**2U horizontal cable manager with cover**

**Who and why**
- Data-room technicians need patch cords led tidily to and from the patch panel above or below, and hidden.
- Cords are changed one at a time, with the rack running.

**Fit**
- 19-inch rack, EIA-310, 2U: panel 482.6 mm wide, at most 88.9 mm high; M6 screws on 465.1 × 76.2 mm centres.
- At most 450 mm wide behind the rails' front.
- At most 120 mm in front of the rails, so that cabinet doors close.
- At most 1.2 kg.
- A second unit may be joined behind with M5 screws. Accessories use 9.5 mm square cage-nut holes.

**Cords**
- At least 80 cords of 6 mm, at half fill.
- Entries at most 50 mm apart, above and below. Plugged-in cords go in sideways and stay in.
- Exits at both ends and to the rear, for plugs 15 mm across.
- Cords turn only over radii of 1 mm or more.
- A cord with its hanging end weighs 0.5 N. A full unit sinks at most 1 mm into the next rack unit, over years at 40 °C.
- Whatever carries cords is UL 94 V-0.

**Cover**
- No tools. Opens upward or downward by at least 90°, stays there unaided, and comes right off.
- Opens with a pull of 10 to 35 N at one edge.
- Survives a 30 N push on its free edge when open.

**Making**
- 20,000 a year, by a maker of metal and plastic rack accessories.
- The largest press is 315 t. Assembly is by hand at one bench.

**Design reasoning**

**What the cords and hands ask**

Eighty 6 mm cords have a section of 80 × 28.3 = 2,260 mm², so half fill needs a channel of 4,520 mm². The height is fixed by 2U, so depth decides the capacity. I place the front of the channel about 86 mm from the panel. It then averages about 64 mm high and gives 64 × 85.5 = 5,470 mm², or 96 cords. Someone will fill it, so I load it with 96 × 0.5 N, rounded to 50 N.

That weight acts about 45 mm in front of the panel, a moment of 50 × 45 = 2,250 N mm that tries to twist the panel between its ears. The other hard cases come from the cover: staying put when level, and being leaned on when open.

**A plate with two rows of fingers**

A folded steel channel with slotted walls is stiff, but its cut edges cannot offer cords a 1 mm radius, and steel fingers will not part for a cord. A one-piece plastic channel has the radii, but must also carry the moment across 465 mm between the rack screws, where plastic creeps.

I split the work. A flat steel panel carries the load to the rack, and moulded fingers touch the cords. Twenty single fingers would mean 400,000 insertions a year by hand, so each row is one comb. One comb shape serves above and, turned over, below.

**Letting a cord in and keeping it in**

Ten fingers stand at 44.45 mm pitch, inside the 50 mm limit. Each ends in a cross bar 6 mm thick and 39.5 mm long, which leaves a gap of 4.95 mm to the next. A 6 mm cord pushes two fingers about 0.5 mm each aside, passes, and is shut in.

Each finger is a trough, open to the outside, with 2.2 mm walls. Its round side faces the cords, with radii of 2.5 to 5.5 mm, and its rims have 1.5 mm. It tapers from 12 mm wide near the root to 7 mm at the neck. The material is V-0 PC-ABS.

**Panel thickness**

The weakest section, at a notch over a rear opening, is two strips of 19.9 mm. At 2.5 mm thick its torsion constant is 39.8 × 2.5³ / 3 = 207 mm⁴. If that section ran the full length, the middle would turn 2,250 × 465 / (8 × 80,000 × 207) = 0.0079 rad, or 0.36 mm at 45 mm reach. A 2 mm sheet doubles that to 0.7 mm and leaves little for the comb and its creep. I take 2.5 mm DC01 steel.

Three obround openings of 76 × 34.5 mm pass plugs to the rear. Cords turn over their edges, which deburring alone would leave short of the 1 mm radius, so 1 mm is coined into both faces of the sheet. Between and outboard of them are 9.5 mm squares for cage nuts and 12.7 mm squares for ties. Two 5.3 mm holes take the M5 screws to a second unit, with spacers, because the combs' hooks stand 4.8 mm behind the panel and the second unit's ears must clear the rack's rails.

**Holding a comb without screws**

The comb slides over the panel's long edge. Saddles cross the edge in notches, so nothing stands beyond the panel's 88.1 mm. Hooks 4.5 mm thick reach down behind the sheet and, with the rail in front, take the fingers' moment. At each finger a crush rib and a land stand 2.5 mm apart. The powder coat makes the sheet about 2.7 mm, so they nip it and nothing rattles.

Four tongues, 1.2 mm thick and 12.9 mm long, spring 0.9 mm into windows. Their strain on the way is 1.5 × 1.2 × 0.9 / 12.9² = 1%. Their square ends stop the comb from coming off.

**A cover that hinges on either row**

A sliding lid needs its own length free beside the rack. A pinned hinge opens one way only. The bars already lie in line along both edges, so they become the hinge pins. Four clips on the cover each snap over the ends of two neighbouring bars. Pull the top edge and the lower clips are the hinge; pull the bottom edge and the upper ones are; pull both and the cover comes off.

The bars have flats under the clips, 4.6 mm across. Shut, the spring jaws rest on these almost relaxed, so they do not creep. As the cover turns, they ride up onto the full 6 mm round and brake it. I estimate 30 N per clip. With friction of 0.2 on two faces, a 3 mm radius and two clips, that is 0.2 × 30 × 2 × 3 × 2 = 72 N mm.

This decides the cover's material. In 1.5 mm aluminium it weighs 159 g, and its moment is 1.56 N × 36.4 mm = 57 N mm, or about 65 with the clips. In 1.5 mm steel it would be 166 N mm and fall open, and the unit would pass 1.2 kg.

At 126° the cover's edge meets the sloping rims of the fingers. A push at the free edge has a lever of 77 mm against about 11 mm at this stop, so 30 N becomes about 210 N there. The clips' pads and bridges are therefore 3.5 mm thick and their outer jaws stiff claws. The clips are acetal, for its spring and low friction.

**Tools for 20,000 a year**

- **Panel:** progressive die, which also coins the rear openings, then brush deburring and black powder coat. About 2.7 m of cut × 2.5 mm × 300 MPa is 2.0 MN, or 206 t. Coining 574 mm of edge × 1 mm × about 1,000 MPa adds 59 t. That makes 265 t, inside the 315 t press even if all of it fell together. Punched corners have 1.25 mm radii.
- **Cover:** one compound-die stroke, then deburring and powder coat.
- **Comb:** a two-plate mould that opens across the fingers. Drawn along them, the bars would be undercuts. Troughs and rims need 3° of draft, and an opening over each tongue saves a slide.
- **Clip:** two mould halves drawn along the bars' axis, so the whole jaw section comes without undercuts. One slide forms the pad's face, free of a parting line.

Only rack screws, cage nuts, and the joining screws with their spacers are bought. They travel loose in a bag.

**Putting it together**

Lay down the panel. Press one comb over the top edge until its four tongues click, then the other, turned over, on the bottom edge. Press four clips onto the cover's edges until their barbs lock. Snap the cover onto the bars from the front. It hides the rack screws, so it comes off again for mounting.

**Check against the brief**

- **Rack fit:** met. The panel is 482.6 × 88.1 mm; 10 × 8 mm slots pass M6 on the standard centres. Behind the ears the hooks span 413 mm, of 450 mm allowed.
- **Depth:** met, 106 mm from the rails to the clips' pads, where 120 mm is the limit.
- **Mass:** met, about 1.03 kg against 1.2 kg.
- **Capacity:** met, 96 cords at half fill.
- **Entries and exits:** met, 44.45 mm pitch; ends open, rear openings 34.5 mm high.
- **Joining and accessories:** met. The 5.3 mm holes pass M5 screws, and the 9.5 mm squares take cage nuts.
- **Radii:** met on the fingers, 1.5 mm at least, and at the rear openings, 1 mm. Missed at the flats, whose blunt edges run a few millimetres past the clips, at the square edges of the combs' flanges, hooks and rail notches, and at the clips' thin jaws, which reach into the channel. The combs' edges need 1 mm radii, and the jaws the same on the side toward the cords. Radii on the flats change where the jaws ride up, and the hooks' ends are only 1.2 mm thick, so all this has to be worked out together with the rail and the claws. Only the jaws' lips must grow to 2 mm, for a round tip: a whole jaw that thick would be (2 / 1.5)³ = 2.4 times as stiff.
- **V-0:** met by the combs only with a PC-ABS rated V-0 at their thinnest, 1.2 mm; the grade has still to be chosen for that. Missed by the acetal clips, which are not flame-retardant: cords at the front lie on the lower ones' jaws. They need a springy V-0 plastic, tried for friction and creep, on which brake and pull depend.
- **Sinking:** to be tested. I estimate 0.7 mm at first and 1 mm with creep, less 0.4 mm of clearance.
- **Opening angle and removal:** met, 126° either way for the 90° asked, and right off.
- **Staying open:** to be tested; 72 against 65 N mm is a thin margin, and the jaws creep while the cover is open. If samples sag, the bars' inner flats must be deeper than 0.8 mm and the jaws follow them, to press harder on the round.
- **Opening pull:** to be tested, estimated at 25 to 29 N.
- **30 N push on the open cover:** to be tested, and the weakest point. Estimates disagree: one has clips and fingers bearing 49 N, another has a jaw's heel or the comb's rail by a latch failing at 12 to 16 N. Samples must settle it before the moulds are final. I go by the lower figure: the rail must become 3 times as strong, which is 30 / 12 = 2.5 and a fifth to spare. A heel thickened to match would take the opening pull past 35 N, so the claws must be reshaped to hold the bars against the push without the spring jaws.
- **Production:** the press limit is met, with 265 t for the panel's cuts and coining, and at most 441 × 100 mm × 50 MPa = 2.2 MN, or 225 t, to clamp a comb's mould. Assembly needs no screws: one shift of about 1,700 hours a year gives the bench 5 minutes a unit, for seven presses by hand.

Two trade-offs remain. A single finger is a spring and no handle. The solid bars and 6 mm saddles cool slowly, about 40 s by estimate, and may sink a little. On the bars that weakens the brake, so they must be measured on samples and the mould corrected before release.

The model that follows doesn't yet have the radii on combs and jaws, the V-0 clips, the stronger rail or the reshaped claws; release of clips and combs waits for them.

design.py (build123d, millimetres) builds the pieces and their assembly, and ends with product, the parts list, where each made piece names the folder of its shop programs. Its other words: bodies: what moves as one, the first standing still; joins: how the copies of a body hold; joints: a tree, each at 0 in the pose drawn; holds_by: the pair that keeps a setting, or hand, or load; stops: copies that meet at the end of a range; followers: pushed along until they touch; order: each copy with the way it comes from, and how far; show: about six seconds of the product at work; stands: false if it is held, hung or bolted down; mounted: what a wall, door or bench holds; limbs: a latch, tab or flap that bends as part of its piece; carries: the load of its use; yearly: how many are made in a year; spec: the ratings, loads, sizes and flows of such a product; tools: tool points with their payload.

FILE: design.py
"""2U horizontal cable manager: a steel panel, two finger combs, and a cover on four snap hinges."""
from math import radians, sqrt, tan

from build123d import *


COAT, COAT_PLAY = 0.1, 0.2  # on each side of a sheet: the powder coat, and the room for it with the tolerances

# Back panel. Its ears mate with rack 19 2U (EIA-310), by M6 screws.
U = 44.45
WIDTH, HEIGHT = 482.6, 88.1
EAR_PITCH, EAR_SLOT = (465.1, 76.2), (10, 8)
PANEL_T = 2.5  # it alone carries the fingers' moment to the ears
PUNCH_R = PANEL_T / 2  # in all punched corners
PASS_SIZE, PASS_PITCH = (76, 34.5), 124  # three cable pass-throughs
PASS_R = 1  # coined round them into both faces, for the cords that turn there
SQUARES = {12.7: 65.5, 9.5: 49.5}  # side: distance outboard of a pass-through; 9.5 is a rack's cage nut hole
JOIN_D, JOIN_X = 5.3, 214.5  # for M5 screws and spacers, when two units stand back to back
WINDOW, WINDOW_DEPTH = (11.5, 8), 8.5  # for the latches
LOCATING_PLAY, NOTCH_PLAY = 0.5, 0.8  # the edge is notched for each saddle; the middle two locate the comb

# Finger comb. A depth runs inward from the panel's long edge, a reach forward from the comb's seat.
FINGER_X = [(i - 4.5) * U for i in range(10)]
LATCH_X = [-4 * U, -2 * U, 2 * U, 4 * U]
CLIP_X = 3 * U
WALL, DRAFT, FINGER_DRAFT, SHUT_OFF = 2.2, 1, 3, 3
PARTING = 2.5  # depth of the parting line
RAIL_L, RAIL_T, RAIL_DEPTH, RAIL_R = 441, 4.5, 13.5, 1
FLANGE_T, FLANGE_DEPTH, FLANGE_R = 2.6, 20, 1.5
LATCH_GAPS = [(x, 16) for x in LATCH_X]  # middle and width, through rail and flange
CLIP_GAPS = [(x, 9.5) for x in (-CLIP_X, CLIP_X)]  # through the flange only
BAR_D, BAR_L, BAR_REACH, BAR_DEPTH = 6, 39.5, 89.5, 9
# At each clip the bars have two flats. Shut, the jaws slip off over them; opened, the jaws ride up
# on the full round, which brakes the swing and holds the hinge together
INNER_FLAT, OUTER_FLAT, FLAT_L = 0.8, 0.6, 30
# Sections of a finger: reach, width, depth of its widest line, depth of its keel, radius of its keel
FLARE = [(1, 20, PARTING, 13.2, 5.5), (5.5, 14, PARTING, 13.1, 5.3)]
ROOT = (12, 12, PARTING, 13, 5)
KNEE = (46, 9.5, PARTING, 11, 4)
NECK = (85.5, 7, BAR_DEPTH, 11.8, 2.5)
RIM_R, TROUGH_REACH, TROUGH_R, WEB_T = 1.5, 3, 0.8, 1.6
TROUGH_END = 7.5  # depth of its floor at the neck, which the hinge twists and which feeds the bar
SADDLE_W, OPENING_W = 13, 15  # a saddle over the panel's edge; the opening between two at a latch
SADDLE_DEPTH, HOOK_T, HOOK_DEPTH = 6, 4.5, 25  # saddles and hooks carry the fingers' moment
HOOK_TAPER = (1.3, 15)  # a hook thins by so much, over so much of its end
MIDDLE_HOOK_W = 26  # behind the two narrow saddles
GROOVE, GROOVE_R = PANEL_T + 2 * COAT_PLAY, 1
HOOK_LEAD, FLANGE_LEAD = 1.2, 0.8  # chamfers at the groove's mouth
# A crush rib and a land stand a bare sheet apart, and nip the panel by its coat
RIB_SIDE, LAND_W, RIB_LEAD = 1.5, 5, 2
TONGUE_W, TONGUE_TIP = 9.5, WINDOW_DEPTH + COAT
TONGUE_HEEL, TONGUE_ROOT = 14, 21.5  # the ramp ends inside the window, so that nothing holds the tongue back
TONGUE_T, TONGUE_BITE, RAIL_RELIEF = 1.2, 0.9, 0.4

# Cover
COVER_H, COVER_R, COVER_REACH = 83, 6, 98.5  # reach of its rear face
COVER_T = 1.5
CLIP_NOTCH_W, BARB_WINDOW = 23.1, (8, 3.6)  # under each clip
OPEN_ANGLE = 126  # its edge then lies on the rims of the lower fingers

# Hinge clip. Places are from the bars' axis, and sizes hold at the clip's middle.
CLIP_W, CLIP_R, CLIP_TOP, CLIP_DRAFT = 22.5, 1.2, 7, 0.5
# Pad, bridge and the claw's root carry a push on the open cover; the slot between pad and leg has a round floor
CLIP_T, CLAW_ROOT, SLOT_R = 3.5, 3, 0.9
PAD_H, PAD_R = 19.5, 2.5  # the pad lies before the cover, the leg behind it
# A ridge on the leg nips the cover by part of its coat
LEG_T, LEG_H, LEG_GAP, ROOT_R = 2.4, 9.5, 0.5, 0.6
RIDGE_GAP, RIDGE_DROP = 0.05, 1
LIP_ANGLE, LIP_T, LIP_L = 30, 1.5, 6.5
# The outer jaw is a stiff claw. Its slanted face takes the pull of the open stop squarely
CLAW_T, CLAW_ROOM, CLAW_ANGLE, NOSE_R = 2.2, 0.3, 33, 0.6
REST_T, REST_DROP = 1.8, 1  # a rib of the claw, which the bars rest on
# The inner jaw is a spring: from the leg round a heel, up a slant to its tread, over a catch to a lip
JAW_T, JAW_SLANT, JAW_RADII = 1.5, 50, (1.9, 1.5, 0.8, 0.9)
TREAD, CATCH_H, CATCH_ANGLE, JAW_LIP = (-1.5, 2.3), 1, 45, 2.8
NIP = 0.1  # claw, rest and spring jaw are each drawn so far into the bars' section
# A pointed key finds the gap between two bars and holds the cover sideways
KEY_T, KEY_W, KEY_TIP, KEY_POINT = 1.4, 4.4, 4.5, 0.8
BARB_W, BARB_L, BARB_BITE, BARB_DROP = 6, 3, 0.8, 8.5  # locks in the cover's window


def slope(degrees):
    return tan(radians(degrees))


# Places that follow from the sizes
AXIS_Z = HEIGHT / 2 - BAR_DEPTH  # the bars, from the panel's middle
WINDOW_Z = HEIGHT / 2 - WINDOW_DEPTH - WINDOW[1] / 2
PANEL_REAR, HOOK_REAR = COAT + PANEL_T, GROOVE + HOOK_T
NOTCH_DEPTH = SADDLE_DEPTH + GROOVE_R - COAT
SADDLES = [(x, U + SADDLE_W, U + SADDLE_W) for x in LATCH_X]  # middle, width and the hook's width; a latch parts these in two
SADDLES += [(x, SADDLE_W, MIDDLE_HOOK_W) for x in FINGER_X[4:6]]
HALF_SADDLE = (U + SADDLE_W - OPENING_W) / 2
NOTCHES = [(x + side * (OPENING_W + HALF_SADDLE) / 2, HALF_SADDLE + 2 * NOTCH_PLAY) for x in LATCH_X for side in (-1, 1)]
NOTCHES += [(x, SADDLE_W + 2 * LOCATING_PLAY) for x in FINGER_X[4:6]]
HOOK_FACE = GROOVE + (TONGUE_ROOT - PARTING) * slope(DRAFT)
TONGUE_FACE = [(TONGUE_TIP, PANEL_REAR - TONGUE_BITE),  # depth, y
               (TONGUE_HEEL, HOOK_FACE - (TONGUE_ROOT - TONGUE_HEEL) * slope(SHUT_OFF)), (TONGUE_ROOT, HOOK_FACE)]
COVER_FACE = BAR_REACH - COVER_REACH  # the clip's slot: the cover's rear, the rear wall, the front wall and the floor
LEG_FACE, PAD_FACE = COVER_FACE + LEG_GAP, COVER_FACE - COVER_T
SLOT_FLOOR = CLIP_TOP - CLIP_T
SEAT_R = BAR_D / 2 - NIP
NOTCH_Z = AXIS_Z + SLOT_FLOOR - SLOT_R  # the cover's notches and windows, from its middle
BARB_Z = AXIS_Z - BARB_DROP + COAT_PLAY - BARB_WINDOW[1] / 2


def make_back_panel():
    with BuildPart() as panel:
        with BuildSketch(Plane.XZ) as blank:
            Rectangle(WIDTH, HEIGHT)
            for x, width in NOTCHES:
                with Locations((x, HEIGHT / 2), (x, -HEIGHT / 2)):
                    Rectangle(width, 2 * NOTCH_DEPTH, mode=Mode.SUBTRACT)
            fillet(blank.vertices(), PUNCH_R)
            with GridLocations(*EAR_PITCH, 2, 2):
                SlotOverall(*EAR_SLOT, mode=Mode.SUBTRACT)
            with GridLocations(PASS_PITCH, 0, 3, 1):
                SlotOverall(*PASS_SIZE, mode=Mode.SUBTRACT)
            for side, x in SQUARES.items():
                with Locations((x, 0), (-x, 0), (x + PASS_PITCH, 0), (-x - PASS_PITCH, 0)):
                    RectangleRounded(side, side, PUNCH_R, mode=Mode.SUBTRACT)
            with GridLocations(2 * JOIN_X, 0, 2, 1):
                Circle(JOIN_D / 2, mode=Mode.SUBTRACT)
            with Locations([(x, z) for x in LATCH_X for z in (WINDOW_Z, -WINDOW_Z)]):
                RectangleRounded(*WINDOW, PUNCH_R, mode=Mode.SUBTRACT)
        extrude(amount=-PANEL_T)
        rims = panel.edges().filter_by(lambda e: e.length > PASS_SIZE[1] / 2 and abs(e.center().X) < JOIN_X)
        fillet(rims.filter_by_position(Axis.Z, -PASS_SIZE[1], PASS_SIZE[1]), PASS_R)
    return panel.part


def finger_section(reach, width, widest, keel, keel_r):
    """The outside of a finger: widest on the parting line, round toward the cables."""
    half, lean = width / 2, slope(FINGER_DRAFT)
    side = [(half - (keel - widest) * lean, -keel), (half, -widest), (half - PARTING * lean, PARTING - widest)]
    with BuildSketch(Plane.XZ.offset(reach)) as section:
        Polygon(*side, *[(-x, z) for x, z in reversed(side)], align=None)
        fillet(section.vertices().group_by(Axis.Y)[0], keel_r)
        fillet(section.vertices().group_by(Axis.Y)[-1], RIM_R)
    return section.sketch


def trough_section(reach, width, widest, keel, keel_r, tilt=0):
    """The hollow of a finger, one wall inside it; tilt gives an end wall its draft."""
    half, lean = width / 2 - WALL, slope(FINGER_DRAFT)
    side = [(half - (keel - widest) * lean, WALL - keel), (half + (widest + WALL) * lean, WALL)]
    with BuildSketch(Plane.XZ.offset(reach).rotated((tilt, 0, 0))) as section:
        Polygon(*side, *[(-x, z) for x, z in reversed(side)], align=None)
        fillet(section.vertices().group_by(Axis.Y)[0], max(keel_r - WALL, TROUGH_R))
    return section.sketch


def plan(depth, width, front, rear, gaps=()):
    """A level strip at that depth, from y = front to y = rear, broken by gaps (middle, width)."""
    with BuildSketch(Plane((0, (front + rear) / 2, -depth))) as strip:
        Rectangle(width, rear - front)
        for x, gap in gaps:
            with Locations((x, 0)):
                Rectangle(gap, rear - front, mode=Mode.SUBTRACT)
    return strip.sketch


def finger():
    """The solid finger: a flared root, a shaft that slopes in from its knee, and a cross bar with domed ends."""
    with BuildPart() as body:
        loft([finger_section(*row) for row in (*FLARE, ROOT)])
        loft([finger_section(*row) for row in (ROOT, KNEE, NECK, (BAR_REACH, *NECK[1:]))], ruled=True)
        with BuildSketch(Plane((0, -BAR_REACH, -BAR_DEPTH))):
            SlotOverall(BAR_L, BAR_D)
            split(bisect_by=Plane.XZ)
        revolve(axis=Axis((0, -BAR_REACH, -BAR_DEPTH), (1, 0, 0)))
    return body.part


def trough():
    """What hollows a finger: a pocket at its root and, past a cross web, the long trough."""
    with BuildPart() as room:
        loft([trough_section(TROUGH_REACH, *ROOT[1:], tilt=-1), trough_section(ROOT[0] - WEB_T, *ROOT[1:], tilt=1)], ruled=True)
        end = trough_section(*NECK[:3], TROUGH_END + WALL, NECK[4], tilt=1)
        loft([trough_section(*ROOT, tilt=-1), trough_section(*KNEE), end], ruled=True)
    return room.part


def latch_opening():
    """The room round a latch tongue, open to the outside."""
    lean, relief = slope(SHUT_OFF), TONGUE_TIP - TONGUE_T
    rows = [(0, -RAIL_RELIEF - relief * lean), (relief, -RAIL_RELIEF), *TONGUE_FACE]
    with BuildPart() as room:
        loft([plan(depth, OPENING_W - 2 * depth * lean, y, 2 * HOOK_REAR - depth * lean) for depth, y in rows], ruled=True)
    return room.part


def hook(width):
    """A tapering wall behind the panel, with a lead-in at its end."""
    with BuildPart() as wall:
        extrude(plan(PARTING, width, GROOVE, HOOK_REAR), PARTING - HOOK_DEPTH, taper=DRAFT)
        end = wall.faces().sort_by(Axis.Z)[0]
        chamfer(end.edges().sort_by(Axis.Y)[-1], *HOOK_TAPER, reference=end)
        chamfer(wall.edges().group_by(Axis.Z)[0].sort_by(Axis.Y)[0], HOOK_LEAD)
    return wall.part


def grip():
    """What nips the panel at a finger: a crush rib on the hook and a land on the rail, without draft, with lead-ins."""
    with BuildPart() as ribs:
        end = HOOK_DEPTH - HOOK_LEAD
        for depth, ridge in ((PARTING, PANEL_REAR), (end - RIB_LEAD, PANEL_REAR), (end, HOOK_FACE + COAT_PLAY)):
            with BuildSketch(Plane((0, ridge, -depth))):
                Rectangle(RIB_SIDE, RIB_SIDE, rotation=45, align=Align.MIN)
        loft(ruled=True)
        end = FLANGE_DEPTH - 2 * FLANGE_LEAD
        rows = ((PARTING, COAT), (end - RIB_LEAD, COAT), (end, -2 * COAT_PLAY))
        loft([plan(depth, LAND_W - 2 * depth * slope(DRAFT), -RIB_SIDE, face) for depth, face in rows], ruled=True)
    return ribs.part


def make_finger_comb():
    """The upper comb; its origin is the middle of its seat, level with the panel's edge."""
    with BuildPart() as comb:
        # Root rail with round edges, notched before each latch, and the thinner flange
        extrude(plan(PARTING, RAIL_L, -RAIL_T, 0), RAIL_R + 0.1)
        fillet(comb.edges().group_by(Axis.Z)[-1], RAIL_R)
        extrude(plan(PARTING, RAIL_L, -RAIL_T, 0), PARTING - WINDOW_DEPTH, taper=DRAFT)
        extrude(plan(PARTING, RAIL_L, -RAIL_T, 0, LATCH_GAPS), PARTING - RAIL_DEPTH, taper=DRAFT)
        fillet(comb.edges().group_by(Axis.Z)[0].group_by(Axis.Y)[0], RAIL_R)
        extrude(plan(PARTING, RAIL_L, -FLANGE_T, 0, LATCH_GAPS + CLIP_GAPS), PARTING - FLANGE_DEPTH, taper=DRAFT)
        fillet(comb.edges().filter_by(Axis.Y).group_by(Axis.Z)[0], FLANGE_R)
        with BuildSketch(Plane.YZ), Locations((0, -FLANGE_DEPTH)):  # lead-in for the panel's edge
            Polygon((0, 2 * FLANGE_LEAD), (-2 * FLANGE_LEAD, -2 * FLANGE_LEAD), (0, -2 * FLANGE_LEAD), align=None)
        extrude(amount=RAIL_L, both=True, mode=Mode.SUBTRACT)
        # Saddles over the panel's edge, with hooks behind it
        for x, width, hook_w in SADDLES:
            extrude(Pos(x) * plan(PARTING, width, -WALL, HOOK_REAR), PARTING)
            extrude(Pos(x) * plan(PARTING, width, -WALL, HOOK_REAR), PARTING - SADDLE_DEPTH, taper=DRAFT)
            add(Pos(x) * hook(hook_w))
        # Latches: a tongue leans from the end of each wide hook into a window of the panel
        tongue = [plan(depth, TONGUE_W - 2 * (TONGUE_ROOT - depth) * slope(SHUT_OFF), y, y + TONGUE_T) for depth, y in TONGUE_FACE]
        for x in LATCH_X:
            add(Pos(x) * latch_opening(), mode=Mode.SUBTRACT)
            loft([Pos(x) * level for level in tongue], ruled=True)
        floor = comb.edges().filter_by_position(Axis.Z, -SADDLE_DEPTH - 0.01, -SADDLE_DEPTH + 0.01)
        fillet([edge for y in (0, GROOVE) for edge in floor.filter_by_position(Axis.Y, y - COAT, y + COAT)], GROOVE_R)
        with Locations([(x, 0) for x in FINGER_X]):
            add(grip())
            add(finger())
            add(trough(), mode=Mode.SUBTRACT)
        # Flats on the bars, under the clips' jaws
        flats = (INNER_FLAT - BAR_D, BAR_D - OUTER_FLAT)
        with Locations([(x, -BAR_REACH, z - BAR_DEPTH) for x in (-CLIP_X, CLIP_X) for z in flats]):
            Box(FLAT_L, BAR_D, BAR_D, mode=Mode.SUBTRACT)
    return comb.part


def make_cover():
    with BuildPart() as cover:
        with BuildSketch(Plane.XZ) as blank:
            RectangleRounded(WIDTH, COVER_H, COVER_R)
            with GridLocations(2 * CLIP_X, COVER_H, 2, 2):
                Rectangle(CLIP_NOTCH_W, COVER_H - 2 * NOTCH_Z, mode=Mode.SUBTRACT)
            fillet(blank.vertices().filter_by_position(Axis.X, -CLIP_X - CLIP_W, CLIP_X + CLIP_W), COVER_T / 2)
            with GridLocations(2 * CLIP_X, 2 * BARB_Z, 2, 2):
                RectangleRounded(*BARB_WINDOW, COVER_T / 2, mode=Mode.SUBTRACT)
        extrude(amount=COVER_T)
    return cover.part


def claw():
    """The outer jaw's section: an arm with a rest, a slanted face on the bar, a round nose and a flared lip."""
    under, way, lip = BAR_D / 2 + CLAW_ROOM, Vector(1, -slope(CLAW_ANGLE)).normalized(), Vector(1, slope(LIP_ANGLE)).normalized()
    touch = way.rotate(Axis.Z, 90) * SEAT_R
    nose = touch + way * NOSE_R * slope((CLAW_ANGLE + LIP_ANGLE) / 2)
    tip = nose + lip * LIP_L
    crest = tip + lip.rotate(Axis.Z, 90) * LIP_T
    rest, bevel, root = -SEAT_R - REST_T, SEAT_R * sqrt(2), under + CLAW_T - CLAW_ROOT
    corners = [(LEG_FACE, root), (rest, root), (rest, -REST_DROP), (-SEAT_R, -REST_DROP),  # rest
               (-SEAT_R, bevel - SEAT_R), (under - bevel, under), touch + way * (under - touch.Y) / way.Y, nose,  # seat
               tip, crest, crest + lip * (under + CLAW_T - crest.Y) / lip.Y, (LEG_FACE, under + CLAW_T)]  # lip and back
    with BuildSketch() as section:
        Polygon(*corners, align=None)
        fillet(section.vertices().filter_by(lambda v: v.X > SEAT_R / 2 or abs(v.X - rest) < 0.01), NOSE_R)
    return section.sketch


def spring_jaw():
    """The inner jaw's section, as moulded."""
    x, y = LEG_FACE + JAW_T / 2, INNER_FLAT - SEAT_R - JAW_T / 2
    heel = (x, y - (TREAD[0] - x) * slope(JAW_SLANT))
    catch = (TREAD[1] + CATCH_H / slope(CATCH_ANGLE), y + CATCH_H)
    lip = (catch[0] + JAW_LIP, catch[1] - JAW_LIP * slope(LIP_ANGLE))
    with BuildSketch() as section:
        with BuildLine():
            FilletPolyline((x, 0), heel, (TREAD[0], y), (TREAD[1], y), catch, lip, radius=JAW_RADII)
            offset(amount=JAW_T / 2)
        make_face()
    return section.sketch


def make_hinge_clip():
    """The bars' axis is z; x runs to the rear, y toward the cover's edge. One half is built, then mirrored."""
    front, back, foot = PAD_FACE - CLIP_T, LEG_FACE + LEG_T, CLIP_TOP - LEG_H
    with BuildPart() as clip:
        with BuildSketch() as profile:
            # Pad, bridge and leg, round the cover's edge
            Polygon((front, CLIP_TOP), (front, CLIP_TOP - PAD_H), (PAD_FACE, CLIP_TOP - PAD_H), (PAD_FACE, SLOT_FLOOR),
                    (LEG_FACE, SLOT_FLOOR), (COVER_FACE + RIDGE_GAP, -RIDGE_DROP), (LEG_FACE, foot), (back, foot + LEG_T),
                    (back, CLIP_TOP), align=None)
            fillet(profile.vertices().filter_by(lambda v: front + 1 < v.X < back - 1 and v.Y > foot + 1), SLOT_R)
            add([claw(), spring_jaw()])
            fillet(profile.vertices().filter_by(lambda v: back - 1 < v.X < back + 0.01 and v.Y > foot + 1), ROOT_R)
        extrude(amount=CLIP_W / 2)
        draft(clip.faces().filter_by(Plane.XY, reverse=True).sort_by(Axis.X)[1:], Plane.XY, CLIP_DRAFT)
        fillet(clip.edges().filter_by(Axis.X).group_by(Axis.Z)[-1].sort_by(Axis.Y)[0], PAD_R)
        fillet(clip.faces().sort_by(Axis.X)[0].edges().sort_by(Axis.Z)[1:], CLIP_R)
        with BuildSketch(Plane.XZ):  # key
            root = -SEAT_R - REST_T / 2
            Polygon((root, 0), (KEY_TIP, 0), (KEY_TIP, KEY_POINT / 2), (0, KEY_W / 2), (root, KEY_W / 2), align=None)
        extrude(amount=-KEY_T)
        with BuildSketch(Plane((PAD_FACE, -BARB_DROP, 0))):  # barb, with its ramp toward the pad's end
            root, tip = -COAT_PLAY, BARB_BITE
            Polygon((root, 0), (root, -BARB_L), (tip, -BARB_BITE), (tip, 0), align=None)
        extrude(amount=BARB_W / 2)
        mirror(about=Plane.XY)
    return clip.part


if __name__ == "__main__":
    panel, comb, cover, clip = make_back_panel(), make_finger_comb(), make_cover(), make_hinge_clip()
    upper, lower = Location((0, 0, HEIGHT / 2)), Location((0, 0, HEIGHT / 2), (0, 180, 0))
    along_x = Plane.YZ.location
    assembly = Compound(children=[
        upper * Pos(0, COAT, 0) * panel,  # Back panel-1
        upper * Pos(0, 0, HEIGHT / 2) * comb,  # Finger comb-1
        lower * Pos(0, 0, HEIGHT / 2) * comb,  # Finger comb-2
        upper * Pos(0, -COVER_REACH, 0) * cover,  # Cover-1
        upper * Pos(-CLIP_X, -BAR_REACH, AXIS_Z) * along_x * clip,  # Hinge clip-1
        upper * Pos(CLIP_X, -BAR_REACH, AXIS_Z) * along_x * clip,  # Hinge clip-2
        lower * Pos(CLIP_X, -BAR_REACH, AXIS_Z) * along_x * clip,  # Hinge clip-3
        lower * Pos(-CLIP_X, -BAR_REACH, AXIS_Z) * along_x * clip,  # Hinge clip-4
    ])

CLIPS = [f"Hinge clip-{n}" for n in (1, 2, 3, 4)]
JAWS = [{"name": f"jaw {n}", "of": f"Hinge clip-{n}", "range": [0, 9], "axis": [-row, 0, 0],
         "box": [[COVER_FACE, -PAD_H, -CLIP_W], [2 * BAR_D, -REST_DROP - 0.05, CLIP_W]],
         "at": [x, LEG_FACE + JAW_T / 2 - BAR_REACH, HEIGHT / 2 + row * (AXIS_Z - BAR_D / 2 - JAW_T)]}
        for n, x, row in ((1, -CLIP_X, 1), (2, CLIP_X, 1), (3, -CLIP_X, -1), (4, CLIP_X, -1))]

product = {
    "name": "2U horizontal cable manager with cover",
    "yearly": 20000,
    "pieces": {  # both paints are powder coats
        "Back panel": {"folder": "back_panel", "material": "steel DC01", "finish": "black paint"},
        "Finger comb": {"folder": "finger_comb", "material": "PC-ABS V0", "finish": "black plastic"},
        "Cover": {"folder": "cover", "material": "aluminium 5052-H32", "finish": "#404040 paint"},
        "Hinge clip": {"folder": "hinge_clip", "material": "acetal (POM)", "finish": "black plastic"},
    },
    "bodies": {"frame": ["Back panel-1", "Finger comb-1", "Finger comb-2"], "cover": ["Cover-1", *CLIPS]},
    "joins": [["Finger comb-1", "Back panel-1", "snap"], ["Finger comb-2", "Back panel-1", "snap"],
              *[[clip, "Cover-1", "snap"] for clip in CLIPS]],
    # The upper clips hold the cover shut, and the lower clips' spring jaws brake its swing. It also swings up
    # as far about the upper bars, and pulls right off when shut; only the downward swing is listed
    "joints": [{"name": "open", "type": "hinge", "on": "frame", "moves": "cover", "at": [0, -BAR_REACH, BAR_DEPTH], "axis": [1, 0, 0],
                "range": [0, OPEN_ANGLE], "holds_by": ["jaw 3", "Finger comb-2"]}],
    # At the stop the claws hook the bars, so that a push on the open cover springs the fingers.
    "stops": [{"joint": "open", "at": OPEN_ANGLE, "between": ["Cover-1", "Finger comb-2"]}],
    "limbs": JAWS,
    "followers": [{"joint": f"jaw {n}", "between": [f"jaw {n}", f"Finger comb-{(n + 1) // 2}"], "toward": -1} for n in (1, 2, 3, 4)],
    "order": [
        {"put": ["Back panel-1"]},
        {"put": ["Finger comb-1"], "from": [0, 0, 1], "travel": 30},
        {"put": ["Finger comb-2"], "from": [0, 0, -1], "travel": 30},
        {"group": "cover", "steps": [{"put": ["Cover-1"]},
                                     {"put": CLIPS[:2], "from": [0, 0, 1], "travel": 25},
                                     {"put": CLIPS[2:], "from": [0, 0, -1], "travel": 25}]},
        {"put": ["@cover"], "from": [0, -1, 0], "travel": 20},
    ],
    "show": [{"move": {"open": OPEN_ANGLE}, "seconds": 3}, {"move": {"open": 0}, "seconds": 3}],
    "carries": [{"on": ["Finger comb-2"], "newtons": 50}],  # 96 cords with their hanging ends
    "stands": False,
    "mounted": ["Back panel-1"],
    "spec": {"size": [WIDTH, 110, HEIGHT], "grams": 1020,
             "mates": [["Back panel-1", "rack 19 2U"]],
             # A pull on the cover's edge, which unsnaps under 30 N
             "loads": [{"on": "Cover-1", "newtons": 30, "way": [0, -1, 0], "at": [0, -COVER_REACH, (HEIGHT + COVER_H) / 2]}],
             # The cover hides the four rack screws, so it comes off first, and the unit is held by its fingers.
             # Those screws and their cage nuts come loose in a bag and are left out
             "swap": {"pull": [0, -1, 0], "grip": "Finger comb-1", "tools": True}},
}
